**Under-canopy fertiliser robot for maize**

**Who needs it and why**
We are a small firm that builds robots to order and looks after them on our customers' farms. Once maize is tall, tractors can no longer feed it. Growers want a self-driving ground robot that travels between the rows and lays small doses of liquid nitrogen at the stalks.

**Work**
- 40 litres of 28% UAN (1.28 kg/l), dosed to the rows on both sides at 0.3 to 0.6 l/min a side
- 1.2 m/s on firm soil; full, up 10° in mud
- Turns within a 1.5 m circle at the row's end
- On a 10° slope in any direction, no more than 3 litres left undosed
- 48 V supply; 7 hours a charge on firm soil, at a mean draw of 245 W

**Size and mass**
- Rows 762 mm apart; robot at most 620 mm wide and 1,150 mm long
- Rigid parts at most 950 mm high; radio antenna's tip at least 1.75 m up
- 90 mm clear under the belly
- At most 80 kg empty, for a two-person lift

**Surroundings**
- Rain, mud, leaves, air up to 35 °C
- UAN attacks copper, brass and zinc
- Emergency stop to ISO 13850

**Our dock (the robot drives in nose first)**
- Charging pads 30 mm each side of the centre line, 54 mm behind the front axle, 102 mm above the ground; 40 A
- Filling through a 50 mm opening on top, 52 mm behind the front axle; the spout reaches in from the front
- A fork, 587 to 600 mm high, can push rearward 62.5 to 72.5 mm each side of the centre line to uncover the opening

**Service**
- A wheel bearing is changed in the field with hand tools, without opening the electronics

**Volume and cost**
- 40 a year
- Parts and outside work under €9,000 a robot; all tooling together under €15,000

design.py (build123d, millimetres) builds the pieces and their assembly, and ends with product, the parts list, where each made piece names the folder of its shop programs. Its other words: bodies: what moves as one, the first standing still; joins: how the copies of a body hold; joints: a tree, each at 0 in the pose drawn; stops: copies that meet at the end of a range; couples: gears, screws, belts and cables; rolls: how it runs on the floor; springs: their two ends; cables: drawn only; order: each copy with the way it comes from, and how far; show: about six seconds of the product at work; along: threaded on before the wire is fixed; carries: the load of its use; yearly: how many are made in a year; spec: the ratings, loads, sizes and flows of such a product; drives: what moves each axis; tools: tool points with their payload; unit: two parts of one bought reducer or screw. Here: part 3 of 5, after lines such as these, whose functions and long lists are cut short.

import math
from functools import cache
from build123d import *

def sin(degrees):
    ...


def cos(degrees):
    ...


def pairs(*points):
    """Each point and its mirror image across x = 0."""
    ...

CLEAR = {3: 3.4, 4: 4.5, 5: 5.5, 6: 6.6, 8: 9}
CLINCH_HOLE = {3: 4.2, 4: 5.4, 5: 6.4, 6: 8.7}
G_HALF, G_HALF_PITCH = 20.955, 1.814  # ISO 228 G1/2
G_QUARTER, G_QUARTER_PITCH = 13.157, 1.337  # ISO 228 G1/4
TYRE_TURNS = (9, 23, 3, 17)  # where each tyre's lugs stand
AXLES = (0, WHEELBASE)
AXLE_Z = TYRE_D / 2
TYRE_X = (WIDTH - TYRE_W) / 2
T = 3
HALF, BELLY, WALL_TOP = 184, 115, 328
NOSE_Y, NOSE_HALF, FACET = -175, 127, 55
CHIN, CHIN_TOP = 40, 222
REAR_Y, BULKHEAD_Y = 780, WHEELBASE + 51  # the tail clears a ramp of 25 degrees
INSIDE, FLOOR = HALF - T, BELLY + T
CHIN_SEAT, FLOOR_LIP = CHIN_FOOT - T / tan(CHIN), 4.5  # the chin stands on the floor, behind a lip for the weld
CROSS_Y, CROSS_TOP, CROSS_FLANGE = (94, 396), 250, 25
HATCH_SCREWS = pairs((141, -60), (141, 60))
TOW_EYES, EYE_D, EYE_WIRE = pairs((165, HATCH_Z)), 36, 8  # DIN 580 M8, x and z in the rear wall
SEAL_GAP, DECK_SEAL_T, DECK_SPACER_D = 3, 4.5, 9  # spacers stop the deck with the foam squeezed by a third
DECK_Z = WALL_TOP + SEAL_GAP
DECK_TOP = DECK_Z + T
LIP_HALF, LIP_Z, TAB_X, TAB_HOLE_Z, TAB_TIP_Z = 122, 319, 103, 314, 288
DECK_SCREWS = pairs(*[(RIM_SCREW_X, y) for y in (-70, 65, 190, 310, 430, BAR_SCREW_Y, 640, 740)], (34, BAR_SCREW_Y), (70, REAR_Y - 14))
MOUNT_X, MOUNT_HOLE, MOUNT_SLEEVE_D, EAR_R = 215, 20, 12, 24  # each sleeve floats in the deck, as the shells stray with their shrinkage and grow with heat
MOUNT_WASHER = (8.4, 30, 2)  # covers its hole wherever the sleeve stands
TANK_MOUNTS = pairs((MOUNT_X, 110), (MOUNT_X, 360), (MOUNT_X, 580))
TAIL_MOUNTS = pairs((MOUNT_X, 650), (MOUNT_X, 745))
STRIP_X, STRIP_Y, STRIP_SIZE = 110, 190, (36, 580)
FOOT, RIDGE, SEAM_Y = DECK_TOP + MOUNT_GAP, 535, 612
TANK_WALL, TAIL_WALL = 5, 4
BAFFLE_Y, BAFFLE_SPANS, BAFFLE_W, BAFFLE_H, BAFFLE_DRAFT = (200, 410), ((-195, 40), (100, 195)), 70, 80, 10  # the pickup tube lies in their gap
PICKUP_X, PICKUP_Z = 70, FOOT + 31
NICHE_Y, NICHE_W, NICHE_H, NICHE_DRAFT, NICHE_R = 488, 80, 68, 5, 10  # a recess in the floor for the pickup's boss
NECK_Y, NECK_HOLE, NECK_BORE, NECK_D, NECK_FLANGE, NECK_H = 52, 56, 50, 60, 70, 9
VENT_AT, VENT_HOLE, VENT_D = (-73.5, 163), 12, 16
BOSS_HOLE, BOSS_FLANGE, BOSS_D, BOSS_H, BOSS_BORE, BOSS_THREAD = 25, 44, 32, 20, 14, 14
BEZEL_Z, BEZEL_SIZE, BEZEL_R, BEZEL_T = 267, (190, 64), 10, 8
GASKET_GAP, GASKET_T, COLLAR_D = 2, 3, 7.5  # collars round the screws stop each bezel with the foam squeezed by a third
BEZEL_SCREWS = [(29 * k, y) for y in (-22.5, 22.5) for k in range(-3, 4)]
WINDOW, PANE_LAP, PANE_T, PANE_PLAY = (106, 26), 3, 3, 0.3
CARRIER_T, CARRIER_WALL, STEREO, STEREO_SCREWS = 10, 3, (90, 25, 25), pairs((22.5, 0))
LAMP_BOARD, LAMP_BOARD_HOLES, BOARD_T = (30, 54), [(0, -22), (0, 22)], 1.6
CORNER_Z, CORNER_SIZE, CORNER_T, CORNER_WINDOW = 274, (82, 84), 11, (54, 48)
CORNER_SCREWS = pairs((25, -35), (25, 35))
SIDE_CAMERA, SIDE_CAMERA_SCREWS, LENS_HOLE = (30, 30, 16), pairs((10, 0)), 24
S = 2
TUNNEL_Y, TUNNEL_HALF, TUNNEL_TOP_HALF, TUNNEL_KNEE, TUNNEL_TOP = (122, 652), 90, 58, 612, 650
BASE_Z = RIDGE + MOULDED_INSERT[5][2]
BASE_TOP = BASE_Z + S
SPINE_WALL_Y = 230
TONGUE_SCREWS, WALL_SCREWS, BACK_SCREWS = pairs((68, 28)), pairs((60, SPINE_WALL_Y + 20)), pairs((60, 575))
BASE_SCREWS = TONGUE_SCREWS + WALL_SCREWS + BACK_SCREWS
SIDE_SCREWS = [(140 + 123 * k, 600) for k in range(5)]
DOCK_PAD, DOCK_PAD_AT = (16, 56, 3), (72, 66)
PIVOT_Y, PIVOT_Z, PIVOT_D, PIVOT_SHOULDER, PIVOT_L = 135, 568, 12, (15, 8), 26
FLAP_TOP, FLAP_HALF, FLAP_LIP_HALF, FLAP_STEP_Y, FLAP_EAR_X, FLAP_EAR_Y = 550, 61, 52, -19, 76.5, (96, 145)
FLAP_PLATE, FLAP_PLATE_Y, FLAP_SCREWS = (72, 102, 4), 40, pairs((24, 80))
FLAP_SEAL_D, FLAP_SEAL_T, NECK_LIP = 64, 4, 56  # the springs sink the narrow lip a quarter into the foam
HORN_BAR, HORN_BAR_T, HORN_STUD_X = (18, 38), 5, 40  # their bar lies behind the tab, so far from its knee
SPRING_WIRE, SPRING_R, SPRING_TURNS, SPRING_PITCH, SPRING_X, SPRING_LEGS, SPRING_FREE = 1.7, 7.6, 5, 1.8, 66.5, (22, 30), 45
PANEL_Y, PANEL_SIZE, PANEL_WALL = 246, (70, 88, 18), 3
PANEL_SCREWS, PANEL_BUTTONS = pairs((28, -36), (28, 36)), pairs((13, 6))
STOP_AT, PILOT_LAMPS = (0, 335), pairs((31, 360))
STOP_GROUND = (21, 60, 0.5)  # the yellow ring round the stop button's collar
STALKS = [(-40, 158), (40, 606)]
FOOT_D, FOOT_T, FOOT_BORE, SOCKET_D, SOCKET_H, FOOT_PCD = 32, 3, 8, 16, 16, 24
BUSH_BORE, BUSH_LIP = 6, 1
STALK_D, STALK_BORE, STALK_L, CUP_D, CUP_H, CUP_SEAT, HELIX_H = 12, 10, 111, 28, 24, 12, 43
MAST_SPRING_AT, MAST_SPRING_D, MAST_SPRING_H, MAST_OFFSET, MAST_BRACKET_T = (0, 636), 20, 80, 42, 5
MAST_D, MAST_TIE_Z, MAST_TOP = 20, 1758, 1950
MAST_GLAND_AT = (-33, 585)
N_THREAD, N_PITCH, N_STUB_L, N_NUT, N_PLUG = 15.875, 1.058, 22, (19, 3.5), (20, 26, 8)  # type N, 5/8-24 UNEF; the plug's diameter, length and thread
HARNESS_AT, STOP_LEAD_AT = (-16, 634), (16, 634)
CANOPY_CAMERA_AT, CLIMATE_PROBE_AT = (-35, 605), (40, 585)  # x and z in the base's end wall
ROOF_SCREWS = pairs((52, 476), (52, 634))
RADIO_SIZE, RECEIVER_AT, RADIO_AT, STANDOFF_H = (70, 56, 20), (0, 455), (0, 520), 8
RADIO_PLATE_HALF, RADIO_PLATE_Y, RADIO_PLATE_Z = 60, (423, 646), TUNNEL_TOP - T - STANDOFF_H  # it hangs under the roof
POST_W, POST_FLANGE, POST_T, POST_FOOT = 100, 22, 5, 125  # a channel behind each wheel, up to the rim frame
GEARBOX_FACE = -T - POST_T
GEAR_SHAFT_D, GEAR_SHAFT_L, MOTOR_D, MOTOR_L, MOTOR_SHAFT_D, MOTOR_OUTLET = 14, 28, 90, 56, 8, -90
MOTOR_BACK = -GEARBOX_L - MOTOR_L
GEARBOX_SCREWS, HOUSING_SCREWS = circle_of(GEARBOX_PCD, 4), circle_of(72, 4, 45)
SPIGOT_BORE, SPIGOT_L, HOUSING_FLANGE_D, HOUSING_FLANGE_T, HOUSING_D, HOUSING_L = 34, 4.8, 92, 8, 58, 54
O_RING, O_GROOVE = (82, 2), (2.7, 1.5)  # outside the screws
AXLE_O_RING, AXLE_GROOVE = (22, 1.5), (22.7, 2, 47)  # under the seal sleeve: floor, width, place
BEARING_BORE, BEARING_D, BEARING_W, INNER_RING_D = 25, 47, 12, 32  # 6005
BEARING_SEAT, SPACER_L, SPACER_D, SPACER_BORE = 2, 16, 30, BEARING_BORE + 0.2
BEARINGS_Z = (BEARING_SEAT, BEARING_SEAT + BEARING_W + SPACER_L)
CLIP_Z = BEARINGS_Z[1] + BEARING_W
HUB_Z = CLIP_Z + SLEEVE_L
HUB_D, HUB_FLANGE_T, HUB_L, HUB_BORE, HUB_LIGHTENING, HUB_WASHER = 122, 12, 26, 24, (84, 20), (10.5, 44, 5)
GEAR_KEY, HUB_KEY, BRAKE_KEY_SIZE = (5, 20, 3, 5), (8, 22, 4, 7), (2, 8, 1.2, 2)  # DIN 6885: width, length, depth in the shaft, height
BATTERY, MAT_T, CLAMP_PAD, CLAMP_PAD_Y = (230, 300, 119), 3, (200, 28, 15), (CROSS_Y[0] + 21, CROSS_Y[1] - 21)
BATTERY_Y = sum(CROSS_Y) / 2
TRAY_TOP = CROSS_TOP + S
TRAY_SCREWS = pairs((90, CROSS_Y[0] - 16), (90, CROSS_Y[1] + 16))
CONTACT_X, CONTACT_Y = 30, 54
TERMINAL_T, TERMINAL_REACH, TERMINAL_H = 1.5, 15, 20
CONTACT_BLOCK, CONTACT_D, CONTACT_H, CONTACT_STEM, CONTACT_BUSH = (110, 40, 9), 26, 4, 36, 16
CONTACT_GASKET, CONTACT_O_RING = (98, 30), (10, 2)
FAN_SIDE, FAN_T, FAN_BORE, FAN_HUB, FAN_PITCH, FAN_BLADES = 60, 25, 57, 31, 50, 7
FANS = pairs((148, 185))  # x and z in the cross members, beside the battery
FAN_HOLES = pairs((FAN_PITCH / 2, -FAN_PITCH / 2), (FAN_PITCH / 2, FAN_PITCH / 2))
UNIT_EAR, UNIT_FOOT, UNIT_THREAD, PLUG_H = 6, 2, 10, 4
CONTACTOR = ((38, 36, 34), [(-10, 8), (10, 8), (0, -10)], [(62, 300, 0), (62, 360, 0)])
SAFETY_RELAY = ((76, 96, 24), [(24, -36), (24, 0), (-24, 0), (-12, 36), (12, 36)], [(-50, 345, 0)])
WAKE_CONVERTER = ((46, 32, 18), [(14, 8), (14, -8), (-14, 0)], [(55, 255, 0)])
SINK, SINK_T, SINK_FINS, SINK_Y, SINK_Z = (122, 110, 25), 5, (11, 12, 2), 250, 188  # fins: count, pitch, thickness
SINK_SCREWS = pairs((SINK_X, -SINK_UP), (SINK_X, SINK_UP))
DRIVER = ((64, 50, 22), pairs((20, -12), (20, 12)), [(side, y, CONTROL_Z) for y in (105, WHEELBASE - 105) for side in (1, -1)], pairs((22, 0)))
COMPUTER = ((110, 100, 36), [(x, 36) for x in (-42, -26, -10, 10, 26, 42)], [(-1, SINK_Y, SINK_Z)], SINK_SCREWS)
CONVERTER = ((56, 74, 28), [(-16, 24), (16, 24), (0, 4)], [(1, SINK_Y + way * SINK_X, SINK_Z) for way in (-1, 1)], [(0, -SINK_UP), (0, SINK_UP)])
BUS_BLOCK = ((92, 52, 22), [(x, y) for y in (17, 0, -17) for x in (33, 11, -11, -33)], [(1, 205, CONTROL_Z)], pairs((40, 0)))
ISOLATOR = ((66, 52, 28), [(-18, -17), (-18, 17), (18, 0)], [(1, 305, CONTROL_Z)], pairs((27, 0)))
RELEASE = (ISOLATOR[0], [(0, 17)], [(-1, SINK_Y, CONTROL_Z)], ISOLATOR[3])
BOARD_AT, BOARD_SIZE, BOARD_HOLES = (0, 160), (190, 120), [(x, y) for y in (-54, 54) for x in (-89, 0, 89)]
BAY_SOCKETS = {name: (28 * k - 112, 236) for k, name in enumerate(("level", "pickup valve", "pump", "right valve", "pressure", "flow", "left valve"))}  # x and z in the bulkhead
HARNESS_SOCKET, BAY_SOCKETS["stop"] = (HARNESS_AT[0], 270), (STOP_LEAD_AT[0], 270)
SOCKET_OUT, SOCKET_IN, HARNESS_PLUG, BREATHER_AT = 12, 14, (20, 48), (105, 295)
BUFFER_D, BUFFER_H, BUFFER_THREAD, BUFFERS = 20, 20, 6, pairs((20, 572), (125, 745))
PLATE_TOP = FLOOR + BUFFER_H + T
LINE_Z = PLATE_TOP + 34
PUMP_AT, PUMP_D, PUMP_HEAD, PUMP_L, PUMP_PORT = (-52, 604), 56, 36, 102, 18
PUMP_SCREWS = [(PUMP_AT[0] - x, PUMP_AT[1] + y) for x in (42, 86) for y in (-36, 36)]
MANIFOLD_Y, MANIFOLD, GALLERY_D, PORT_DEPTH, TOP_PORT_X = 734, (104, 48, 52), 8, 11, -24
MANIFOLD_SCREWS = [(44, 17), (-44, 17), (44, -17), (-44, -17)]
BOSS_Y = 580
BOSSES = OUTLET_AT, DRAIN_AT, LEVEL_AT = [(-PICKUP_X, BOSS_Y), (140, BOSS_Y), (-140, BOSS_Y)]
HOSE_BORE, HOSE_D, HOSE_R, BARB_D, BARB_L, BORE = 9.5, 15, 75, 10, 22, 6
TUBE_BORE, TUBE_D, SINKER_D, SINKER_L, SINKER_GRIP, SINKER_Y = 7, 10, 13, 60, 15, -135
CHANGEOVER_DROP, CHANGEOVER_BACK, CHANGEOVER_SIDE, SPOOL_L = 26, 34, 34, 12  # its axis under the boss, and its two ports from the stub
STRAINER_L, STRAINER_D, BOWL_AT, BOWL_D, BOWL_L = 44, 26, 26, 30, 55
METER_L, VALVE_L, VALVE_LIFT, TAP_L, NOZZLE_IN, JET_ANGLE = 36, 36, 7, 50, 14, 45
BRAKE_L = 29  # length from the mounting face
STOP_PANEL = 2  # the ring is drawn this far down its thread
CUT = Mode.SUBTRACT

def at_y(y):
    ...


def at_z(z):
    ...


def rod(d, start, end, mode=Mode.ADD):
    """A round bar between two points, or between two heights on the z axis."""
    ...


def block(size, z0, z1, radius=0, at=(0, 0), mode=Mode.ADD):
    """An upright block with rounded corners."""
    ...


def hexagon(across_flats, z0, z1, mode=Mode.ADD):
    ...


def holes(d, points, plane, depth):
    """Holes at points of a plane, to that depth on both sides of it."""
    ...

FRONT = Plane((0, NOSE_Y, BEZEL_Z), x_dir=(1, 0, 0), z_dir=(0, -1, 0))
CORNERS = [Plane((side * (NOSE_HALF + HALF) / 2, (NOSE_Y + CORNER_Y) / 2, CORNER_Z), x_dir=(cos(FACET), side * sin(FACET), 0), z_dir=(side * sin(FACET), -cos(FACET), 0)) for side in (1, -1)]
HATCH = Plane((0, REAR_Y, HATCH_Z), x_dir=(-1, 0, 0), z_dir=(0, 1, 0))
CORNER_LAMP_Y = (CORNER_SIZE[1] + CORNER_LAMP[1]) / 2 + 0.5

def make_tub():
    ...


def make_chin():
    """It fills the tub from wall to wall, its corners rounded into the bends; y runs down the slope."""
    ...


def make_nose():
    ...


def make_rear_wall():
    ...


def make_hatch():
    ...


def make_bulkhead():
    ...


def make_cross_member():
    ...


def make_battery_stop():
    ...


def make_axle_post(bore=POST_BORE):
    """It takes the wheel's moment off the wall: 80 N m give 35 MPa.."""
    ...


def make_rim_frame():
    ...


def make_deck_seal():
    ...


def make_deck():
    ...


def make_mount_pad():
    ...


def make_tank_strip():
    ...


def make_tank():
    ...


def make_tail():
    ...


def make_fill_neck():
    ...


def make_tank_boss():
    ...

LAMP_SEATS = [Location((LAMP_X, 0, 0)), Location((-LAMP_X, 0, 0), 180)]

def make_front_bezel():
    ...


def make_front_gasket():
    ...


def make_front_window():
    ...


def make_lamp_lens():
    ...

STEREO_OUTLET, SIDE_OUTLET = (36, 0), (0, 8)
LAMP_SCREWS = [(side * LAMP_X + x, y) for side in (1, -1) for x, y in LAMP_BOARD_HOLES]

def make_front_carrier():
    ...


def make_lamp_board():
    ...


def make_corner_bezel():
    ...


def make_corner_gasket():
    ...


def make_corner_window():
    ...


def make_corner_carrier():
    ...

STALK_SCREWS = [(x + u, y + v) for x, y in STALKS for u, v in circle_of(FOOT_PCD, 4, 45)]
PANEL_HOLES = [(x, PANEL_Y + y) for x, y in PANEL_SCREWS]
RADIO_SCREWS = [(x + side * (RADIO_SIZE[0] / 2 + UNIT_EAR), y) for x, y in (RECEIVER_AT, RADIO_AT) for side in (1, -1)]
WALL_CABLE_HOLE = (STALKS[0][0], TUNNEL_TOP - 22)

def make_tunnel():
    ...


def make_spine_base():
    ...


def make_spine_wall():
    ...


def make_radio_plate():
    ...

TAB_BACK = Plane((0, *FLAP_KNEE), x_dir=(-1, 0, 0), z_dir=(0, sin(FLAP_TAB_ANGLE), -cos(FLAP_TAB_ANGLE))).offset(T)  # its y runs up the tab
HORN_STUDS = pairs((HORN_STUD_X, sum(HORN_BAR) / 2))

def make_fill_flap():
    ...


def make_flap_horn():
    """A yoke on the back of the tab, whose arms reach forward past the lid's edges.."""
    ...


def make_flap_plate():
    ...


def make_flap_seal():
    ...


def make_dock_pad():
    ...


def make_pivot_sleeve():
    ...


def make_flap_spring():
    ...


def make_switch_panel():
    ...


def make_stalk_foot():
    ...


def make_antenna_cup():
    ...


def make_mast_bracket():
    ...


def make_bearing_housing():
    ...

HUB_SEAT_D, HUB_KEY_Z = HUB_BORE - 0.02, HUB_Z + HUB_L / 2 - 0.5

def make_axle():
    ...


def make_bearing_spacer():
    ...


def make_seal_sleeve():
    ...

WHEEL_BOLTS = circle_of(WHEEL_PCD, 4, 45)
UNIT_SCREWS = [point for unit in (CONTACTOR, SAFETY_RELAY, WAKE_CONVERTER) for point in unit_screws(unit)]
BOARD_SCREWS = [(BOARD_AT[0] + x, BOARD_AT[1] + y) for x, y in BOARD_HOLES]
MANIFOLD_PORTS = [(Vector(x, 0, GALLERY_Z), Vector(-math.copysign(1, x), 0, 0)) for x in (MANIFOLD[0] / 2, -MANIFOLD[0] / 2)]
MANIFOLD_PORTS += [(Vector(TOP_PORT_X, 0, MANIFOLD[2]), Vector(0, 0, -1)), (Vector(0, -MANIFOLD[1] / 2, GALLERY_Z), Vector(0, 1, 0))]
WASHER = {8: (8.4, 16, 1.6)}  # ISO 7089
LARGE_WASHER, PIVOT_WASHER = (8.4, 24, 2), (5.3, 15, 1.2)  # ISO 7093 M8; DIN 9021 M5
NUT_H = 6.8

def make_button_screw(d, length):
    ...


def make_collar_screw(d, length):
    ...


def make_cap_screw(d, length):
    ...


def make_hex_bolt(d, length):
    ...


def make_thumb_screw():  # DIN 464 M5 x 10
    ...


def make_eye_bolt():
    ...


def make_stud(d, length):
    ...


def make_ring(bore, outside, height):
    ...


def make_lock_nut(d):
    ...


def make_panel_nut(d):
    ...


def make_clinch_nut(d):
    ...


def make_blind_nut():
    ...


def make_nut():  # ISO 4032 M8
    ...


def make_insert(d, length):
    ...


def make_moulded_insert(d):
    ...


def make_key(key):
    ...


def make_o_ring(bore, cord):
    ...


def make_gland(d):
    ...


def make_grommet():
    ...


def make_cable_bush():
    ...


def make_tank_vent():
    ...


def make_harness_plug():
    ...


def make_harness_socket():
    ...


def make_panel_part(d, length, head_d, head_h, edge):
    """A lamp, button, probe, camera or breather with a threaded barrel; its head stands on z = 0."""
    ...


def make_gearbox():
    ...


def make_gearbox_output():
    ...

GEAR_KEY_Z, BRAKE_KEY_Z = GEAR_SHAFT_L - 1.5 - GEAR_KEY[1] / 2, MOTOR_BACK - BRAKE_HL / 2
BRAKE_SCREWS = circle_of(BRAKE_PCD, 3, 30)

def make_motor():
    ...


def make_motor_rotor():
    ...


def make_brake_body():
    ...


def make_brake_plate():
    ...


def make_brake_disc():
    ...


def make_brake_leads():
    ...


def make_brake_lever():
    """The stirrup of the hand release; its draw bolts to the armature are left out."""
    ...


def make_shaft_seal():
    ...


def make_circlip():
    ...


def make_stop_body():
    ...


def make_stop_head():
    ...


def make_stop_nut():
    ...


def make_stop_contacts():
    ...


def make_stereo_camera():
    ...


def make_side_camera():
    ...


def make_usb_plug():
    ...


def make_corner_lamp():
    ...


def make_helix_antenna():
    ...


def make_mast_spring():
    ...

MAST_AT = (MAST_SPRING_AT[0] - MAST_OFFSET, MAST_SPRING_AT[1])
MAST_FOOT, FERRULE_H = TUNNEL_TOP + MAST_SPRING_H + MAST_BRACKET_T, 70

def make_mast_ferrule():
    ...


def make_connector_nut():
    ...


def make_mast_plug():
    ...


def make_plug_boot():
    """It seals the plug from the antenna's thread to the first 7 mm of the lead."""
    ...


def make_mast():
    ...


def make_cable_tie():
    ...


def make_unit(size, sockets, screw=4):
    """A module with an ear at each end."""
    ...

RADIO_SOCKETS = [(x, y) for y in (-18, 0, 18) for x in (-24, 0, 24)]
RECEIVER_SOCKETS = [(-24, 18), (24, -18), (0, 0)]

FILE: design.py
# ---- Bought: pump, valves and hoses
def barb(root, way):
    """A tail for 3/8 inch hose."""
    root, way = Vector(root), Vector(way)
    rod(BARB_D, root, root + way * BARB_L)
    for k in (1, 2, 3):
        with Locations(Plane(root + way * (6 * k), z_dir=way).location):
            Cone(BARB_D / 2 + 0.4, BARB_D / 2 - 0.5, 5)


def make_pump():
    foot = PLATE_TOP - LINE_Z
    with BuildPart() as pump:
        with BuildSketch(Plane.YZ):
            RectangleRounded(PUMP_D + 2, PUMP_D + 2, 8)
        extrude(amount=-PUMP_HEAD)
        rod(PUMP_D, (-PUMP_HEAD, 0, 0), (-PUMP_L, 0, 0))
        block((60, 84), foot, foot + 3, 5, at=(-64, 0))
        block((50, 24), foot, 0, at=(-64, 0))
        rod(10, (-78, 0, 0), (-78, 0, PUMP_D / 2 + PLUG_H))
        for y in (-PUMP_PORT, PUMP_PORT):
            barb((0, y, 0), (1, 0, 0))
            rod(BORE, (-8, y, 0), (BARB_L, y, 0), CUT)
        for d, x0, x1 in ((46, -12, -4), (30, -32, -18), (6.1, -PUMP_L, -32), (36, -94, -44)):  # diaphragm chamber, swash, bearings, armature
            rod(d, (x0, 0, 0), (x1, 0, 0), CUT)
        holes(CLEAR[4], [(x - PUMP_AT[0], y - PUMP_AT[1]) for x, y in PUMP_SCREWS], at_z(foot), 3)
    return pump.part


def make_pump_rotor():
    with BuildPart() as rotor:
        rod(6, (-PUMP_L, 0, 0), (-24, 0, 0))
        rod(35, (-93.9, 0, 0), (-44.1, 0, 0))
        rod(20, (-28, 0, 3), (-20, 0, 3))
    return rotor.part


def make_strainer():
    outlet = -STRAINER_D / 2
    with BuildPart() as strainer:
        rod(G_HALF, -12, 0)
        rod(STRAINER_D, 0, STRAINER_L)
        rod(BOWL_D, (0, 0, BOWL_AT), (0, -BOWL_L, BOWL_AT))
        rod(14, (0, 0, BOWL_AT), (outlet - 3, 0, BOWL_AT))
        barb((outlet - 3, 0, BOWL_AT), (-1, 0, 0))
        rod(BORE, -12, BOWL_AT, CUT)
        rod(BORE, (0, 0, BOWL_AT), (outlet - 3 - BARB_L, 0, BOWL_AT), CUT)
        rod(18, (0, 5, BOWL_AT), (0, 4 - BOWL_L, BOWL_AT), CUT)
    return strainer.part


def make_flow_meter():
    with BuildPart() as meter:
        rod(G_QUARTER, -9, 0)
        rod(26, 0, METER_L)
        rod(18, (0, 0, METER_L / 2), (0, 20, METER_L / 2))
        barb((0, 0, METER_L), (0, 0, 1))
        rod(BORE, -9, METER_L + BARB_L, CUT)
    return meter.part


PLUNGER_D, PLUNGER_L, COIL_TOP = 9, 30, 49


def make_dosing_valve():
    with BuildPart() as valve:
        rod(G_QUARTER, -9, 0)
        block((26, 26), 0, VALVE_L, 3)
        rod(28, (0, 13, VALVE_L / 2), (0, COIL_TOP, VALVE_L / 2))
        barb((0, 0, VALVE_L), (0, 0, 1))
        rod(BORE, -9, VALVE_L + BARB_L, CUT)
        rod(PLUNGER_D + 0.1, (0, -4, VALVE_L / 2), (0, PLUNGER_L + VALVE_LIFT - 4, VALVE_L / 2), CUT)
    return valve.part


def make_valve_plunger():
    with BuildPart() as plunger:
        rod(PLUNGER_D, (0, -4, VALVE_L / 2), (0, PLUNGER_L - 4, VALVE_L / 2))
    return plunger.part


CHANGEOVER_COIL = (-34, 0, -CHANGEOVER_DROP - 14)


def make_changeover_valve():
    """At rest it joins the boss above it to the port behind it; the spool then covers the pickup's port at its side."""
    z = -CHANGEOVER_DROP
    with BuildPart() as valve:
        rod(G_HALF, 0, 12)
        rod(26, z, 0)
        block((36, CHANGEOVER_BACK + 22), z - 18, z + 18, 3, at=(0, CHANGEOVER_BACK / 2 - 11))
        rod(18, (0, -SPOOL_L, z), (CHANGEOVER_SIDE, -SPOOL_L, z))
        rod(28, (0, 0, z), (CHANGEOVER_COIL[0] - 14, 0, z))
        rod(PLUNGER_D + 0.1, (0, -1.5 * SPOOL_L, z), (0, CHANGEOVER_BACK, z), CUT)
        rod(G_HALF, (0, CHANGEOVER_BACK - 12, z), (0, CHANGEOVER_BACK, z), CUT)
        rod(BORE, z, 12, CUT)
        rod(BORE, (0, -SPOOL_L, z), (CHANGEOVER_SIDE, -SPOOL_L, z), CUT)
        rod(TUBE_D, (CHANGEOVER_SIDE - 14, -SPOOL_L, z), (CHANGEOVER_SIDE, -SPOOL_L, z), CUT)
    return valve.part


def make_changeover_spool():
    ends = [(0, way * SPOOL_L, -CHANGEOVER_DROP) for way in (-1.5, -0.5)]
    with BuildPart() as spool:
        rod(PLUNGER_D, *ends)
        rod(BORE, *ends, CUT)
    return spool.part


SENSOR_L = 48


def make_sensor(thread, flats):
    with BuildPart() as sensor:
        rod(thread, -9, 0)
        hexagon(flats, 0, 8)
        rod(18, 8, SENSOR_L)
    return sensor.part


def make_pickup_gland():
    with BuildPart() as gland:
        rod(G_HALF, -12, 0)
        hexagon(24, 0, 7)
        rod(16, 7, 10)
        hexagon(19, 10, 22)
        rod(TUBE_D, -12, 22, CUT)
    return gland.part


def make_sinker():
    with BuildPart() as sinker:
        rod(SINKER_D, 0, SINKER_L)
        chamfer(sinker.edges().filter_by(GeomType.CIRCLE), 1)
        rod(TUBE_BORE, 0, SINKER_L, CUT)
        rod(TUBE_D, SINKER_L - SINKER_GRIP, SINKER_L, CUT)
    return sinker.part


def make_shut_off_valve(tail=False):
    """A ball valve with a G1/2 stub; its other end is tapped G1/2, or has a hose tail."""
    middle = -TAP_L / 2
    with BuildPart() as valve:
        rod(G_HALF, 0, 12)
        rod(30, -TAP_L, 0)
        rod(32, (0, 0, middle), (0, 19, middle))
        for x, z in ((8, -10), (-10, 8)):  # stops for the lever
            rod(4, (x, 19, middle + z), (x, 24, middle + z))
        if tail:
            barb((0, 0, -TAP_L), (0, 0, -1))
        else:
            rod(G_HALF, -TAP_L, 12 - TAP_L, CUT)
        rod(BORE, -TAP_L - BARB_L, 12, CUT)
        rod(8.1, (0, 0, middle), (0, 19, middle), CUT)
        with Locations((0, 0, middle)):
            Sphere(9, mode=CUT)
    return valve.part


def make_shut_off_lever():
    middle = -TAP_L / 2
    with BuildPart() as lever:
        with Locations((0, 0, middle)):
            Sphere(8.98)
        rod(8, (0, 0, middle), (0, 22, middle))
        with BuildSketch(at_y(24)):
            with Locations((0, middle - 18)):
                SlotCenterToCenter(36, 12, rotation=90)
        extrude(amount=4)
        rod(BORE, middle - 10, middle + 10, CUT)
    return lever.part


NOZZLE_KNEE = Vector(0, 0, 40)
JET = Vector(0, -sin(JET_ANGLE), cos(JET_ANGLE))


def make_nozzle():
    with BuildPart() as nozzle:
        rod(16, -NOZZLE_IN, 0)
        hexagon(24, 0, 6)
        rod(20, 6, NOZZLE_KNEE.Z + 6)
        rod(22, (0, 0, 22), (0, 26, 22))  # the check valve's cap
        rod(14, NOZZLE_KNEE, NOZZLE_KNEE + JET * 16)
        rod(18, NOZZLE_KNEE + JET * 16, NOZZLE_KNEE + JET * 28)
        barb((0, 0, -NOZZLE_IN), (0, 0, -1))
        rod(BORE, -NOZZLE_IN - BARB_L, NOZZLE_KNEE.Z + 3.5, CUT)
        rod(BORE - 1, NOZZLE_KNEE, NOZZLE_KNEE + JET * 26, CUT)
        rod(1, NOZZLE_KNEE, NOZZLE_KNEE + JET * 28, CUT)
    return nozzle.part


def make_buffer():
    with BuildPart() as buffer:
        rod(BUFFER_D, 0, BUFFER_H)
        rod(6, 0, BUFFER_THREAD, CUT)
        rod(6, BUFFER_H - BUFFER_THREAD, BUFFER_H, CUT)
    return buffer.part


BOSS_FACE = FOOT - BOSS_H
SUCTION_Z, SINKER_Z = BOSS_FACE - CHANGEOVER_DROP, FOOT + TANK_WALL + SINKER_D / 2
TAP_Y = BOSS_Y + CHANGEOVER_BACK
BOWL_Y, INLET_Y, RISER_X = TAP_Y + TAP_L + BOWL_AT, PUMP_AT[1] - PUMP_PORT, 90
HOSES = {
    "Suction hose": [(OUTLET_AT[0] + STRAINER_D / 2 + 4, BOWL_Y, SUCTION_Z), (RISER_X, BOWL_Y, SUCTION_Z), (RISER_X, INLET_Y, LINE_Z), (PUMP_AT[0] + 1, INLET_Y, LINE_Z)],
    "Pressure hose": [(PUMP_AT[0] + 1, PUMP_AT[1] + PUMP_PORT, LINE_Z), (0, PUMP_AT[1] + PUMP_PORT, LINE_Z), (0, MANIFOLD_Y - MANIFOLD[1] / 2 - METER_L - 1, LINE_Z)],
    "Drain hose": [(*DRAIN_AT, BOSS_FACE - TAP_L - 1), (*DRAIN_AT, BELLY - 4)],
    "Nozzle hose": [(MANIFOLD[0] / 2 + VALVE_L + 1, 0, 0), (HALF - NOZZLE_IN - 1, 0, 0)],
    "Pickup tube": [(PICKUP_X, SINKER_Y + SINKER_L - SINKER_GRIP, SINKER_Z), (PICKUP_X, 0, SINKER_Z), (PICKUP_X, BAFFLE_Y[1], PICKUP_Z), (PICKUP_X, BOSS_Y - SPOOL_L, PICKUP_Z),
                    (PICKUP_X, BOSS_Y - SPOOL_L, SUCTION_Z), (OUTLET_AT[0] + CHANGEOVER_SIDE - 14, BOSS_Y - SPOOL_L, SUCTION_Z)],
}


def make_hose(name, radius=HOSE_R, bore=HOSE_BORE, outside=HOSE_D):
    points = HOSES[name]
    with BuildPart() as hose:
        with BuildLine() as run:
            FilletPolyline(*points, radius=radius) if len(points) > 2 else Line(*points)
        with BuildSketch(Plane(points[0], z_dir=Vector(points[1]) - Vector(points[0]))):
            Circle(outside / 2)
            Circle(bore / 2, mode=CUT)
        sweep(path=run.line)
    return hose.part


def make_hose_clip():
    with BuildPart() as clip:
        rod(HOSE_D + 0.8, -4, 4)
        worm = HOSE_D / 2 + 2.9
        rod(6, (-6, worm, 0), (6, worm, 0))  # the worm's pressed housing
        rod(4.8, (-6, worm, 0), (5.4, worm, 0), CUT)
        rod(HOSE_D - 0.4, -4, 4, CUT)
    return clip.part


# ---- Where the copies stand
UP, DOWN, AHEAD, BACK, LEFT, RIGHT = (0, 0, 1), (0, 0, -1), (0, -1, 0), (0, 1, 0), (1, 0, 0), (-1, 0, 0)
HERE, FLIP = [Location()], Rot(180, 0, 0)


def facing(point, way):
    """A place whose z points that way; its y is up."""
    across = Vector(UP).cross(Vector(way))
    return Plane(point, x_dir=across if across.length else LEFT, z_dir=way).location


def level(points, z, way=UP):
    return [facing((x, y, z), way) for x, y in points]


def across(points, y, way):
    return [facing((x, y, z), way) for x, z in points]

def sides(points, x, outward=1):
    return [facing((side * x, y, z), (side * outward, 0, 0)) for y, z in points for side in (1, -1)]


def on(frames, z, points=((0, 0),), turn=Location()):
    return [frame * Pos(x, y, z) * turn for frame in frames for x, y in points]


def units(unit):
    return [Location((x, y, TRAY_TOP), turn) for x, y, turn in unit[2]]


def wall_units(unit):
    return [facing((side * INSIDE, y, z), (-side, 0, 0)) for side, y, z in unit[2]]


def from_outside(*some):
    """Places on the outer face of the walls, for the screws of these units."""
    return [place for unit in some for place in on(wall_units(unit), -T, unit[3], FLIP)]


def clips_on(points):
    ends = [(Vector(points[0]), Vector(points[1])), (Vector(points[-1]), Vector(points[-2]))]
    return [facing(end + (inner - end).normalized() * 9, (inner - end).normalized()) for end, inner in ends]


STATIONS = sides([(y, AXLE_Z) for y in AXLES], HALF)  # front left, front right, rear left, rear right
GEARMOTORS = on(STATIONS, GEARBOX_FACE)
BRAKES = on(GEARMOTORS, MOTOR_BACK, turn=FLIP)
KEY_UP, KEY_DOWN = Plane((0, 0, 0), x_dir=UP, z_dir=BACK).location, Plane((0, 0, 0), x_dir=UP, z_dir=AHEAD).location
FASCIA, FACETS = [FRONT.location], [corner.location for corner in CORNERS]
LAMP_BOARDS = [frame * seat for frame in on(FASCIA, -T - CARRIER_T - BOARD_T) for seat in LAMP_SEATS]
PANEL_TOP = TUNNEL_TOP + PANEL_SIZE[2]
BUTTONS = [(x, PANEL_Y + y) for x, y in PANEL_BUTTONS]
CUP_Z = TUNNEL_TOP + FOOT_T + BUSH_LIP + STALK_L - CUP_SEAT
PIVOT = [(PIVOT_Y, PIVOT_Z)]
PORTS = [facing(mouth + Vector(0, MANIFOLD_Y, PLATE_TOP), -way) for mouth, way in MANIFOLD_PORTS]
NOZZLE_HOSES = [Location((0, MANIFOLD_Y, LINE_Z), turn) for turn in (0, 180)]
NOZZLES = sides([(MANIFOLD_Y, LINE_Z)], HALF)
CONTACTS = pairs((CONTACT_X, CONTACT_Y))
TERMINAL_Z = FLOOR + T + WASHER[8][2] + NUT_H
SPINE_INSIDE = TUNNEL_HALF - T - S
MOUNTS = TANK_MOUNTS + TAIL_MOUNTS
SINKS = sides([(SINK_Y, SINK_Z)], HALF)
FAN_SEATS = across(FANS, CROSS_Y[1], AHEAD)
CAMERA_SOCKETS = on(FASCIA, -T - STEREO[2] - 1, [STEREO_OUTLET]) + on(FACETS, -T - SIDE_CAMERA[2] - 1, [SIDE_OUTLET])
SHUT_OFF = [facing((OUTLET_AT[0], TAP_Y, SUCTION_Z), AHEAD) * Rot(0, 0, 90)]

PLACES = {
    "Tub": HERE,
    "Chin": [Plane((0, CHIN_SEAT, FLOOR), x_dir=LEFT, z_dir=(0, sin(CHIN), cos(CHIN))).location],
    "Nose": HERE,
    "Rear wall": [Pos(0, REAR_Y, 0)],
    "Bulkhead": [Pos(0, BULKHEAD_Y + T, 0)],
    "Cross member": [Location((0, y, 0), turn) for y, turn in zip(CROSS_Y, (0, 180))],
    "Battery stop": [Location((side * (BATTERY[0] / 2 + 1), BATTERY_Y, FLOOR), turn) for side, turn in ((1, 0), (-1, 180))],
    "Axle post": GEARMOTORS,
    "Post nut": on(GEARMOTORS, 0, HOUSING_SCREWS, FLIP),
    "Rim frame": [Pos(0, 0, WALL_TOP - T)],
    "Rim nut": level(DECK_SCREWS, WALL_TOP - T, DOWN),
    "Tab nut": across(pairs((TAB_X, TAB_HOLE_Z)), NOSE_Y + T, BACK),
    "Hatch nut": on([HATCH.location], -T, HATCH_SCREWS, FLIP),
    "Cross member nut": level(TRAY_SCREWS, CROSS_TOP - T, DOWN),
    "Hatch": [HATCH.location],
    "Hatch screw": on([HATCH.location], T, HATCH_SCREWS),
    "Tow eye": across(TOW_EYES, REAR_Y, BACK),
    "Tow eye washer": across(TOW_EYES, REAR_Y - T, AHEAD),
    "Tow eye nut": across(TOW_EYES, REAR_Y - T - LARGE_WASHER[2], AHEAD),
    "Deck seal": [Pos(0, 0, WALL_TOP)],
    "Deck spacer": level(DECK_SCREWS, WALL_TOP),
    "Deck": HERE,
    "Deck screw": level(DECK_SCREWS, DECK_TOP),
    "Tab screw": across(pairs((TAB_X, TAB_HOLE_Z)), NOSE_Y - T, AHEAD),
    "Mount pad": level(MOUNTS, DECK_TOP),
    "Mount sleeve": level(MOUNTS, DECK_Z),
    "Tank strip": level(pairs((STRIP_X, STRIP_Y)), DECK_TOP),
    "Tank": HERE,
    "Tail": HERE,
    "Tank insert": level(TANK_MOUNTS, FOOT, DOWN),
    "Tail insert": level(TAIL_MOUNTS, FOOT, DOWN),
    "Ridge insert": level(BASE_SCREWS, RIDGE),
    "Mount washer": level(MOUNTS, DECK_Z, DOWN),
    "Mount bolt": level(MOUNTS, DECK_Z - MOUNT_WASHER[2], DOWN),
    "Fill neck": [Pos(0, NECK_Y, RIDGE)],
    "Tank boss": level(BOSSES, FOOT, DOWN) + across([(PICKUP_X, PICKUP_Z)], NICHE_Y, BACK),
    "Tank vent": level([VENT_AT], RIDGE),
    "Breather": across([BREATHER_AT], BULKHEAD_Y + T, BACK),
    "Breather nut": across([BREATHER_AT], BULKHEAD_Y, AHEAD),
    "Front gasket": FASCIA,
    "Front bezel": on(FASCIA, GASKET_GAP),
    "Front window": on(FASCIA, GASKET_GAP),
    "Lamp lens": [frame * seat for frame in on(FASCIA, GASKET_GAP + BEZEL_T - PANE_T) for seat in LAMP_SEATS],
    "Front carrier": on(FASCIA, -T),
    "Bezel insert": on(FASCIA, -T, BEZEL_SCREWS),
    "Bezel screw": on(FASCIA, GASKET_GAP + BEZEL_T, BEZEL_SCREWS),
    "Stereo camera": on(FASCIA, -T - STEREO[2] - 1),
    "Stereo camera screw": on(FASCIA, -T - STEREO[2] - 1 - CARRIER_WALL, STEREO_SCREWS, FLIP),
    "Lamp board": LAMP_BOARDS,
    "Lamp insert": on(FASCIA, -T - CARRIER_T, LAMP_SCREWS, FLIP),
    "Lamp screw": on(FASCIA, -T - CARRIER_T - BOARD_T, LAMP_SCREWS, FLIP),
    "Corner gasket": FACETS,
    "Corner bezel": on(FACETS, GASKET_GAP),
    "Corner window": on(FACETS, GASKET_GAP + CORNER_T - PANE_T),
    "Corner carrier": on(FACETS, -T),
    "Corner insert": on(FACETS, -T, CORNER_SCREWS),
    "Corner screw": on(FACETS, GASKET_GAP + CORNER_T, CORNER_SCREWS),
    "Side camera": on(FACETS, -T - SIDE_CAMERA[2] - 1),
    "Side camera screw": on(FACETS, -T - SIDE_CAMERA[2] - 1 - CARRIER_WALL, SIDE_CAMERA_SCREWS, FLIP),
    "Camera plug": CAMERA_SOCKETS,
    "Corner lamp": on(FACETS, 0, [(0, CORNER_LAMP_Y)]),
    "Spine base": HERE,
    "Base screw": level(TONGUE_SCREWS + BACK_SCREWS, BASE_TOP) + level(WALL_SCREWS, BASE_TOP + S),
    "Spine wall": HERE,
    "Wall grommet": across([WALL_CABLE_HOLE], SPINE_WALL_Y, BACK),
    "Dock pad": level(pairs(DOCK_PAD_AT), BASE_TOP),
    "Side nut": sides(SIDE_SCREWS, SPINE_INSIDE, -1),
    "Side screw": sides(SIDE_SCREWS, TUNNEL_HALF),
    "Tunnel": HERE,
    "Tunnel nut": level(STALK_SCREWS + PANEL_HOLES, TUNNEL_TOP - T, DOWN),
    "Fill flap": HERE,
    "Flap plate": [Pos(0, FLAP_PLATE_Y, FLAP_TOP)],
    "Flap nut": level(FLAP_SCREWS, FLAP_TOP - T, DOWN),
    "Flap screw": level(FLAP_SCREWS, FLAP_TOP + FLAP_PLATE[2]),
    "Flap seal": [Pos(0, NECK_Y, FLAP_TOP - T - FLAP_SEAL_T)],
    "Flap horn": HERE,
    "Horn stud": on([TAB_BACK.location], -T, HORN_STUDS),
    "Horn nut": on([TAB_BACK.location], HORN_BAR_T, HORN_STUDS),
    "Pivot sleeve": sides(PIVOT, SPINE_INSIDE, -1),
    "Flap spring": [facing((side * SPRING_X, PIVOT_Y, PIVOT_Z), LEFT) for side in (1, -1)],
    "Pivot screw": sides(PIVOT, TUNNEL_HALF),
    "Pivot washer": sides(PIVOT, SPINE_INSIDE - PIVOT_L, -1),
    "Pivot nut": sides(PIVOT, SPINE_INSIDE - PIVOT_L - PIVOT_WASHER[2], -1),
    "Switch panel": [Pos(0, PANEL_Y, TUNNEL_TOP)],
    "Panel screw": level(PANEL_HOLES, PANEL_TOP),
    "Push button": level(BUTTONS, PANEL_TOP - 2),
    "Button nut": level(BUTTONS, PANEL_TOP - 2 - PANEL_WALL, DOWN),
    "Pilot lamp": level(PILOT_LAMPS, TUNNEL_TOP),
    "Pilot lamp nut": level(PILOT_LAMPS, TUNNEL_TOP - T, DOWN),
    "Stop button ground": level([STOP_AT], TUNNEL_TOP),
    "Stop button body": level([STOP_AT], TUNNEL_TOP),
    "Stop button head": level([STOP_AT], TUNNEL_TOP),
    "Stop button nut": level([STOP_AT], TUNNEL_TOP - T + STOP_PANEL),
    "Stop button contacts": level([STOP_AT], TUNNEL_TOP),
    "Stalk foot": level(STALKS, TUNNEL_TOP),
    "Stalk screw": level(STALK_SCREWS, TUNNEL_TOP + FOOT_T),
    "Cable bush": level(STALKS, TUNNEL_TOP + FOOT_T),
    "Antenna stalk": level(STALKS, TUNNEL_TOP + FOOT_T + BUSH_LIP),
    "Antenna cup": level(STALKS, CUP_Z),
    "Satellite antenna": level(STALKS, CUP_Z + CUP_H),
    "Mast spring": level([MAST_SPRING_AT], TUNNEL_TOP),
    "Mast washer": level([MAST_SPRING_AT], TUNNEL_TOP - T, DOWN),
    "Mast nut": level([MAST_SPRING_AT], TUNNEL_TOP - T - WASHER[8][2], DOWN) + level([MAST_SPRING_AT], MAST_FOOT),
    "Mast bracket": [Pos(MAST_AT[0] + MAST_OFFSET / 2, MAST_AT[1], MAST_FOOT - MAST_BRACKET_T)],
    "Mast ferrule": level([MAST_AT], MAST_FOOT),
    "Mast": level([MAST_AT], MAST_FOOT),
    "Connector nut": level([MAST_AT], MAST_FOOT - MAST_BRACKET_T, DOWN),
    "Mast plug": [Location((*MAST_AT, MAST_FOOT - N_STUB_L + N_PLUG[2]), 10)],
    "Plug boot": [Location((*MAST_AT, MAST_FOOT - N_STUB_L + N_PLUG[2]), 10)],
    "Cable tie": level([MAST_AT], MAST_TIE_Z),
    "Mast gland": level([MAST_GLAND_AT], TUNNEL_TOP),
    "Mast gland nut": level([MAST_GLAND_AT], TUNNEL_TOP - T, DOWN),
    "Harness socket": across([HARNESS_SOCKET], BULKHEAD_Y + T, BACK),
    "Harness socket nut": across([HARNESS_SOCKET], BULKHEAD_Y, AHEAD),
    "Harness plug": across([HARNESS_SOCKET], BULKHEAD_Y + T + 4, BACK),
    "Bay socket": across(BAY_SOCKETS.values(), BULKHEAD_Y + T, BACK),
    "Bay socket nut": across(BAY_SOCKETS.values(), BULKHEAD_Y, AHEAD),
    "Bay plug": across(BAY_SOCKETS.values(), BULKHEAD_Y + T + 4, BACK),
    "Harness gland": level([HARNESS_AT, STOP_LEAD_AT], BASE_TOP),
    "Harness gland nut": level([HARNESS_AT, STOP_LEAD_AT], BASE_Z, DOWN),
    "Canopy camera": across([CANOPY_CAMERA_AT], TUNNEL_Y[1], BACK),
    "Canopy camera nut": across([CANOPY_CAMERA_AT], TUNNEL_Y[1] - S, AHEAD),
    "Climate probe": across([CLIMATE_PROBE_AT], TUNNEL_Y[1], BACK),
    "Climate probe nut": across([CLIMATE_PROBE_AT], TUNNEL_Y[1] - S, AHEAD),
    "Radio plate": [Pos(0, 0, RADIO_PLATE_Z)],
    "Roof screw": level(ROOF_SCREWS, TUNNEL_TOP),
    "Radio nut": level(RADIO_SCREWS, RADIO_PLATE_Z + S),
    "Radio standoff": level(ROOF_SCREWS, RADIO_PLATE_Z),
    "Satellite receiver": level([RECEIVER_AT], RADIO_PLATE_Z, DOWN),
    "Radio": level([RADIO_AT], RADIO_PLATE_Z, DOWN),
    "Radio screw": level(RADIO_SCREWS, RADIO_PLATE_Z - UNIT_FOOT, DOWN),
    "Gearbox": GEARMOTORS,
    "Gearbox output": GEARMOTORS,
    "Motor": GEARMOTORS,
    "Motor rotor": GEARMOTORS,
    "Gearbox screw": on(GEARMOTORS, POST_T, GEARBOX_SCREWS),
    "Gearbox key": on(GEARMOTORS, GEAR_KEY_Z, [(0, GEAR_SHAFT_D / 2 - GEAR_KEY[2])], KEY_UP),
    "Brake key": on(GEARMOTORS, BRAKE_KEY_Z, [(0, BRAKE_KEY_SIZE[2] - MOTOR_SHAFT_D / 2)], KEY_DOWN),
    "Brake body": BRAKES,
    "Brake plate": BRAKES,
    "Brake disc": BRAKES,
    "Brake leads": BRAKES,
    "Brake lever": BRAKES,
    "Brake screw": on(GEARMOTORS, MOTOR_BACK - BRAKE_L, BRAKE_SCREWS, FLIP),
    "Bearing housing": STATIONS,
    "Housing O-ring": on(STATIONS, O_GROOVE[1] - O_RING[1] / 2),
    "Housing screw": on(STATIONS, HOUSING_FLANGE_T, HOUSING_SCREWS),
    "Bearing inner ring": [frame * Pos(0, 0, z) for frame in STATIONS for z in BEARINGS_Z],
    "Bearing outer ring": [frame * Pos(0, 0, z) for frame in STATIONS for z in BEARINGS_Z],
    "Axle": STATIONS,
    "Bearing spacer": on(STATIONS, BEARING_SEAT + BEARING_W),
    "Circlip": on(STATIONS, CLIP_Z + 0.05),
    "Shaft seal": on(STATIONS, HOUSING_L - 1, turn=FLIP),
    "Axle O-ring": on(STATIONS, AXLE_GROOVE[2] + AXLE_GROOVE[1] / 2),
    "Seal sleeve": on(STATIONS, CLIP_Z),
    "Hub key": on(STATIONS, HUB_KEY_Z, [(0, HUB_BORE / 2 - HUB_KEY[2])], KEY_UP),
    "Hub": on(STATIONS, HUB_Z),
    "Hub washer": on(STATIONS, HUB_Z + HUB_L),
    "Axle bolt": on(STATIONS, HUB_Z + HUB_L + HUB_WASHER[2]),
    "Rim": on(STATIONS, TYRE_X - HALF),
    "Tyre": [facing((side * TYRE_X, y, AXLE_Z), LEFT) * Rot(0, 0, turn) for (side, y), turn in zip(pairs(*[(1, y) for y in AXLES]), TYRE_TURNS)],
    "Wheel washer": on(STATIONS, HUB_Z + HUB_FLANGE_T + T, WHEEL_BOLTS),
    "Wheel bolt": on(STATIONS, HUB_Z + HUB_FLANGE_T + T + WASHER[8][2], WHEEL_BOLTS),
    "Contact block": [Pos(0, CONTACT_Y, BELLY)],
    "Contact gasket": [Pos(0, CONTACT_Y, BELLY - GASKET_GAP)],
    "Contact O-ring": level(CONTACTS, BELLY - CONTACT_BLOCK[2] + O_GROOVE[1] - CONTACT_O_RING[1] / 2),
    "Contact insulator": [Pos(0, CONTACT_Y, FLOOR)],
    "Charge contact": level(CONTACTS, BELLY - CONTACT_BLOCK[2]),
    "Contact washer": level(CONTACTS, FLOOR + T),
    "Contact nut": level(CONTACTS, FLOOR + T + WASHER[8][2]),
    "Ring terminal": level(CONTACTS, TERMINAL_Z),
    "Terminal nut": level(CONTACTS, TERMINAL_Z + TERMINAL_T),
    "Battery mat": [Pos(0, BATTERY_Y, FLOOR)],
    "Battery": [Pos(0, BATTERY_Y, FLOOR + MAT_T)],
    "Clamp pad": level([(0, y) for y in CLAMP_PAD_Y], CROSS_TOP - CLAMP_PAD[2]),
    "Tray": [Pos(0, 0, CROSS_TOP)],
    "Tray screw": level(TRAY_SCREWS, TRAY_TOP),
    "Tray nut": level(UNIT_SCREWS, CROSS_TOP, DOWN),
    "Unit screw": level(UNIT_SCREWS, TRAY_TOP + UNIT_FOOT),
    "Motor driver": wall_units(DRIVER),
    "Vision computer": wall_units(COMPUTER),
    "Converter 24 V": wall_units(CONVERTER)[1:],
    "Converter 12 V": wall_units(CONVERTER)[:1],
    "Bus block": wall_units(BUS_BLOCK),
    "Contactor": units(CONTACTOR),
    "Safety relay": units(SAFETY_RELAY),
    "Wake converter": units(WAKE_CONVERTER),
    "Isolator": wall_units(ISOLATOR),
    "Isolator knob": wall_units(ISOLATOR),
    "Brake release": wall_units(RELEASE),
    "Brake release knob": wall_units(RELEASE),
    "Wall screw": from_outside(DRIVER, BUS_BLOCK, ISOLATOR, RELEASE),
    "Heat sink": SINKS,
    "Sink screw": on(SINKS, SINK_T, SINK_SCREWS),
    "Fan frame": FAN_SEATS,
    "Fan rotor": FAN_SEATS,
    "Fan nut": on(FAN_SEATS, -T, FAN_HOLES, FLIP),
    "Fan screw": on(FAN_SEATS, FAN_T, FAN_HOLES),
    "Board standoff": level(BOARD_SCREWS, CROSS_TOP),
    "Control board": level([BOARD_AT], CROSS_TOP + STANDOFF_H),
    "Board screw": level(BOARD_SCREWS, CROSS_TOP + STANDOFF_H + BOARD_T),
    "Buffer": level(BUFFERS, FLOOR),
    "Buffer screw": level(BUFFERS, BELLY, DOWN) + level(BUFFERS, PLATE_TOP),
    "Pump plate": [Pos(0, 0, PLATE_TOP - T)],
    "Pump nut": level(PUMP_SCREWS, PLATE_TOP - T, DOWN),
    "Pump screw": level(PUMP_SCREWS, PLATE_TOP + 3),
    "Pump": level([PUMP_AT], LINE_Z),
    "Pump rotor": level([PUMP_AT], LINE_Z),
    "Strainer": [facing((OUTLET_AT[0], TAP_Y + TAP_L, SUCTION_Z), BACK)],
    "Manifold": [Pos(0, MANIFOLD_Y, PLATE_TOP)],
    "Manifold nut": on([Pos(0, MANIFOLD_Y, PLATE_TOP)], -T, MANIFOLD_SCREWS, FLIP),
    "Manifold screw": on([Pos(0, MANIFOLD_Y, PLATE_TOP)], MANIFOLD[2], MANIFOLD_SCREWS),
    "Dosing valve": PORTS[:2],
    "Valve plunger": PORTS[:2],
    "Pressure sensor": PORTS[2:3],
    "Pickup gland": across([(PICKUP_X, PICKUP_Z)], NICHE_Y + BOSS_H, BACK),
    "Pickup tube": HERE,
    "Pickup sinker": across([(PICKUP_X, SINKER_Z)], SINKER_Y, BACK),
    "Changeover spool": level([OUTLET_AT], BOSS_FACE),
    "Flow meter": PORTS[3:],
    "Changeover valve": level([OUTLET_AT], BOSS_FACE),
    "Shut-off valve": SHUT_OFF,
    "Shut-off lever": SHUT_OFF,
    "Drain valve": level([DRAIN_AT], BOSS_FACE),
    "Drain lever": [Pos(*DRAIN_AT, BOSS_FACE - TAP_L / 2) * Rot(0, 90, 0) * Pos(0, 0, TAP_L / 2)],
    "Level sensor": level([LEVEL_AT], BOSS_FACE, DOWN),
    "Nozzle": NOZZLES,
    "Nozzle nut": on(NOZZLES, -T, turn=FLIP),
    "Suction hose": HERE,
    "Pressure hose": HERE,
    "Drain hose": HERE,
    "Nozzle hose": NOZZLE_HOSES,
    "Hose clip": [*clips_on(HOSES["Suction hose"]), *clips_on(HOSES["Pressure hose"]), clips_on(HOSES["Drain hose"])[0], *[frame * place for frame in NOZZLE_HOSES for place in clips_on(HOSES["Nozzle hose"])]],
}


def copies(name, piece):
    return [place * piece for place in PLACES[name]]


if __name__ == "__main__":
    assembly = Compound(children=[
        *copies("Tub", make_tub()),  # Tub
        *copies("Chin", make_chin()),  # Chin
        *copies("Nose", make_nose()),  # Nose
        *copies("Rear wall", make_rear_wall()),  # Rear wall
        *copies("Bulkhead", make_bulkhead()),  # Bulkhead
        *copies("Cross member", make_cross_member()),  # Cross member
        *copies("Battery stop", make_battery_stop()),  # Battery stop
        *copies("Axle post", make_axle_post()),  # Axle post
        *copies("Post nut", make_clinch_nut(6)),  # Post nut
        *copies("Rim frame", make_rim_frame()),  # Rim frame
        *copies("Rim nut", make_blind_nut()),  # Rim nut
        *copies("Tab nut", make_blind_nut()),  # Tab nut
        *copies("Hatch nut", make_clinch_nut(5)),  # Hatch nut
        *copies("Cross member nut", make_clinch_nut(5)),  # Cross member nut
        *copies("Hatch", make_hatch()),  # Hatch
        *copies("Hatch screw", make_thumb_screw()),  # Hatch screw
        *copies("Tow eye", make_eye_bolt()),  # Tow eye
        *copies("Tow eye washer", make_ring(*LARGE_WASHER)),  # Tow eye washer
        *copies("Tow eye nut", make_nut()),  # Tow eye nut
        *copies("Deck seal", make_deck_seal()),  # Deck seal
        *copies("Deck spacer", make_ring(CLEAR[5], DECK_SPACER_D, SEAL_GAP)),  # Deck spacer
        *copies("Deck", make_deck()),  # Deck
        *copies("Deck screw", make_button_screw(5, 14)),  # Deck screw
        *copies("Tab screw", make_button_screw(5, 10)),  # Tab screw
        *copies("Mount pad", make_mount_pad()),  # Mount pad
        *copies("Mount sleeve", make_ring(MOUNT_WASHER[0], MOUNT_SLEEVE_D, FOOT - DECK_Z)),  # Mount sleeve
        *copies("Tank strip", make_tank_strip()),  # Tank strip
        *copies("Tank", make_tank()),  # Tank
        *copies("Tail", make_tail()),  # Tail
        *copies("Tank insert", make_moulded_insert(8)),  # Tank insert
        *copies("Tail insert", make_moulded_insert(8)),  # Tail insert
        *copies("Ridge insert", make_moulded_insert(5)),  # Ridge insert
        *copies("Mount washer", make_ring(*MOUNT_WASHER)),  # Mount washer
        *copies("Mount bolt", make_hex_bolt(8, 25)),  # Mount bolt
        *copies("Fill neck", make_fill_neck()),  # Fill neck
        *copies("Tank boss", make_tank_boss()),  # Tank boss
        *copies("Tank vent", make_tank_vent()),  # Tank vent
        *copies("Breather", make_panel_part(12, 9, 17, 7, 2)),  # Breather
        *copies("Breather nut", make_panel_nut(12)),  # Breather nut
        *copies("Front gasket", make_front_gasket()),  # Front gasket
        *copies("Front bezel", make_front_bezel()),  # Front bezel
        *copies("Front window", make_front_window()),  # Front window
        *copies("Lamp lens", make_lamp_lens()),  # Lamp lens
        *copies("Front carrier", make_front_carrier()),  # Front carrier
        *copies("Bezel insert", make_insert(4, 8)),  # Bezel insert
        *copies("Bezel screw", make_button_screw(4, 20)),  # Bezel screw
        *copies("Stereo camera", make_stereo_camera()),  # Stereo camera
        *copies("Stereo camera screw", make_button_screw(3, 8)),  # Stereo camera screw
        *copies("Lamp board", make_lamp_board()),  # Lamp board
        *copies("Lamp insert", make_insert(3, 4)),  # Lamp insert
        *copies("Lamp screw", make_button_screw(3, 6)),  # Lamp screw
        *copies("Corner gasket", make_corner_gasket()),  # Corner gasket
        *copies("Corner bezel", make_corner_bezel()),  # Corner bezel
        *copies("Corner window", make_corner_window()),  # Corner window
        *copies("Corner carrier", make_corner_carrier()),  # Corner carrier
        *copies("Corner insert", make_insert(4, 8)),  # Corner insert
        *copies("Corner screw", make_button_screw(4, 25)),  # Corner screw
        *copies("Side camera", make_side_camera()),  # Side camera
        *copies("Side camera screw", make_button_screw(3, 8)),  # Side camera screw
        *copies("Camera plug", make_usb_plug()),  # Camera plug
        *copies("Corner lamp", make_corner_lamp()),  # Corner lamp
        *copies("Spine base", make_spine_base()),  # Spine base
        *copies("Base screw", make_collar_screw(5, 12)),  # Base screw
        *copies("Spine wall", make_spine_wall()),  # Spine wall
        *copies("Wall grommet", make_grommet()),  # Wall grommet
        *copies("Dock pad", make_dock_pad()),  # Dock pad
        *copies("Side nut", make_clinch_nut(4)),  # Side nut
        *copies("Side screw", make_button_screw(4, 16)),  # Side screw
        *copies("Tunnel", make_tunnel()),  # Tunnel
        *copies("Tunnel nut", make_clinch_nut(3)),  # Tunnel nut
        *copies("Fill flap", make_fill_flap()),  # Fill flap
        *copies("Flap plate", make_flap_plate()),  # Flap plate
        *copies("Flap nut", make_clinch_nut(3)),  # Flap nut
        *copies("Flap screw", make_button_screw(3, 10)),  # Flap screw
        *copies("Flap seal", make_flap_seal()),  # Flap seal
        *copies("Flap horn", make_flap_horn()),  # Flap horn
        *copies("Horn stud", make_stud(3, 12)),  # Horn stud
        *copies("Horn nut", make_lock_nut(3)),  # Horn nut
        *copies("Pivot sleeve", make_pivot_sleeve()),  # Pivot sleeve
        *copies("Flap spring", make_flap_spring()),  # Flap spring
        *copies("Pivot screw", make_button_screw(5, 40)),  # Pivot screw
        *copies("Pivot washer", make_ring(*PIVOT_WASHER)),  # Pivot washer
        *copies("Pivot nut", make_lock_nut(5)),  # Pivot nut

        *copies("Switch panel", make_switch_panel()),  # Switch panel
        *copies("Panel screw", make_button_screw(3, 25)),  # Panel screw
        *copies("Push button", make_panel_part(16, 24, 18, 2.5, 1)),  # Push button
        *copies("Button nut", make_panel_nut(16)),  # Button nut
        *copies("Pilot lamp", make_panel_part(8, 18, 12, 11, 5)),  # Pilot lamp
        *copies("Pilot lamp nut", make_panel_nut(8)),  # Pilot lamp nut
        *copies("Stop button ground", make_ring(*STOP_GROUND)),  # Stop button ground
        *copies("Stop button body", make_stop_body()),  # Stop button body
        *copies("Stop button head", make_stop_head()),  # Stop button head
        *copies("Stop button nut", make_stop_nut()),  # Stop button nut
        *copies("Stop button contacts", make_stop_contacts()),  # Stop button contacts
        *copies("Stalk foot", make_stalk_foot()),  # Stalk foot
        *copies("Stalk screw", make_button_screw(3, 8)),  # Stalk screw
        *copies("Cable bush", make_cable_bush()),  # Cable bush
        *copies("Antenna stalk", make_ring(STALK_BORE, STALK_D, STALK_L)),  # Antenna stalk
        *copies("Antenna cup", make_antenna_cup()),  # Antenna cup
        *copies("Satellite antenna", make_helix_antenna()),  # Satellite antenna
        *copies("Mast spring", make_mast_spring()),  # Mast spring
        *copies("Mast washer", make_ring(*WASHER[8])),  # Mast washer
        *copies("Mast nut", make_lock_nut(8)),  # Mast nut
        *copies("Mast bracket", make_mast_bracket()),  # Mast bracket
        *copies("Mast ferrule", make_mast_ferrule()),  # Mast ferrule
        *copies("Mast", make_mast()),  # Mast
        *copies("Connector nut", make_connector_nut()),  # Connector nut
        *copies("Mast plug", make_mast_plug()),  # Mast plug
        *copies("Plug boot", make_plug_boot()),  # Plug boot
        *copies("Cable tie", make_cable_tie()),  # Cable tie
        *copies("Mast gland", make_gland(20)),  # Mast gland
        *copies("Mast gland nut", make_panel_nut(20)),  # Mast gland nut
        *copies("Harness socket", make_harness_socket()),  # Harness socket
        *copies("Harness socket nut", make_panel_nut(16)),  # Harness socket nut
        *copies("Harness plug", make_harness_plug()),  # Harness plug
        *copies("Bay socket", make_harness_socket()),  # Bay socket
        *copies("Bay socket nut", make_panel_nut(16)),  # Bay socket nut
        *copies("Bay plug", make_harness_plug()),  # Bay plug
        *copies("Harness gland", make_gland(16)),  # Harness gland
        *copies("Harness gland nut", make_panel_nut(16)),  # Harness gland nut
        *copies("Canopy camera", make_panel_part(16, 30, 22, 14, 3)),  # Canopy camera
        *copies("Canopy camera nut", make_panel_nut(16)),  # Canopy camera nut
        *copies("Climate probe", make_panel_part(12, 20, 15, 30, 3)),  # Climate probe
        *copies("Climate probe nut", make_panel_nut(12)),  # Climate probe nut
        *copies("Radio plate", make_radio_plate()),  # Radio plate
        *copies("Roof screw", make_button_screw(3, 8)),  # Roof screw
        *copies("Radio nut", make_clinch_nut(3)),  # Radio nut
        *copies("Radio standoff", make_ring(3, CLINCH_HOLE[3], STANDOFF_H)),  # Radio standoff
        *copies("Satellite receiver", make_unit(RADIO_SIZE, RECEIVER_SOCKETS, 3)),  # Satellite receiver
        *copies("Radio", make_unit(RADIO_SIZE, RADIO_SOCKETS, 3)),  # Radio
        *copies("Radio screw", make_button_screw(3, 6)),  # Radio screw
        *copies("Gearbox", make_gearbox()),  # Gearbox
        *copies("Gearbox output", make_gearbox_output()),  # Gearbox output
        *copies("Motor", make_motor()),  # Motor
        *copies("Motor rotor", make_motor_rotor()),  # Motor rotor
        *copies("Gearbox screw", make_button_screw(5, 12)),  # Gearbox screw
        *copies("Gearbox key", make_key(GEAR_KEY)),  # Gearbox key
        *copies("Brake key", make_key(BRAKE_KEY_SIZE)),  # Brake key
        *copies("Brake body", make_brake_body()),  # Brake body
        *copies("Brake plate", make_brake_plate()),  # Brake plate
        *copies("Brake disc", make_brake_disc()),  # Brake disc
        *copies("Brake leads", make_brake_leads()),  # Brake leads
        *copies("Brake lever", make_brake_lever()),  # Brake lever
        *copies("Brake screw", make_cap_screw(3, 35)),  # Brake screw
        *copies("Bearing housing", make_bearing_housing()),  # Bearing housing
        *copies("Housing O-ring", make_o_ring(*O_RING)),  # Housing O-ring
        *copies("Housing screw", make_cap_screw(6, 25)),  # Housing screw
        *copies("Bearing inner ring", make_ring(BEARING_BORE, INNER_RING_D, BEARING_W)),  # Bearing inner ring
        *copies("Bearing outer ring", make_ring(INNER_RING_D + 0.4, BEARING_D, BEARING_W)),  # Bearing outer ring
        *copies("Axle", make_axle()),  # Axle
        *copies("Bearing spacer", make_bearing_spacer()),  # Bearing spacer
        *copies("Circlip", make_circlip()),  # Circlip
        *copies("Shaft seal", make_shaft_seal()),  # Shaft seal
        *copies("Axle O-ring", make_o_ring(*AXLE_O_RING)),  # Axle O-ring
        *copies("Seal sleeve", make_seal_sleeve()),  # Seal sleeve
        *copies("Hub key", make_key(HUB_KEY)),  # Hub key
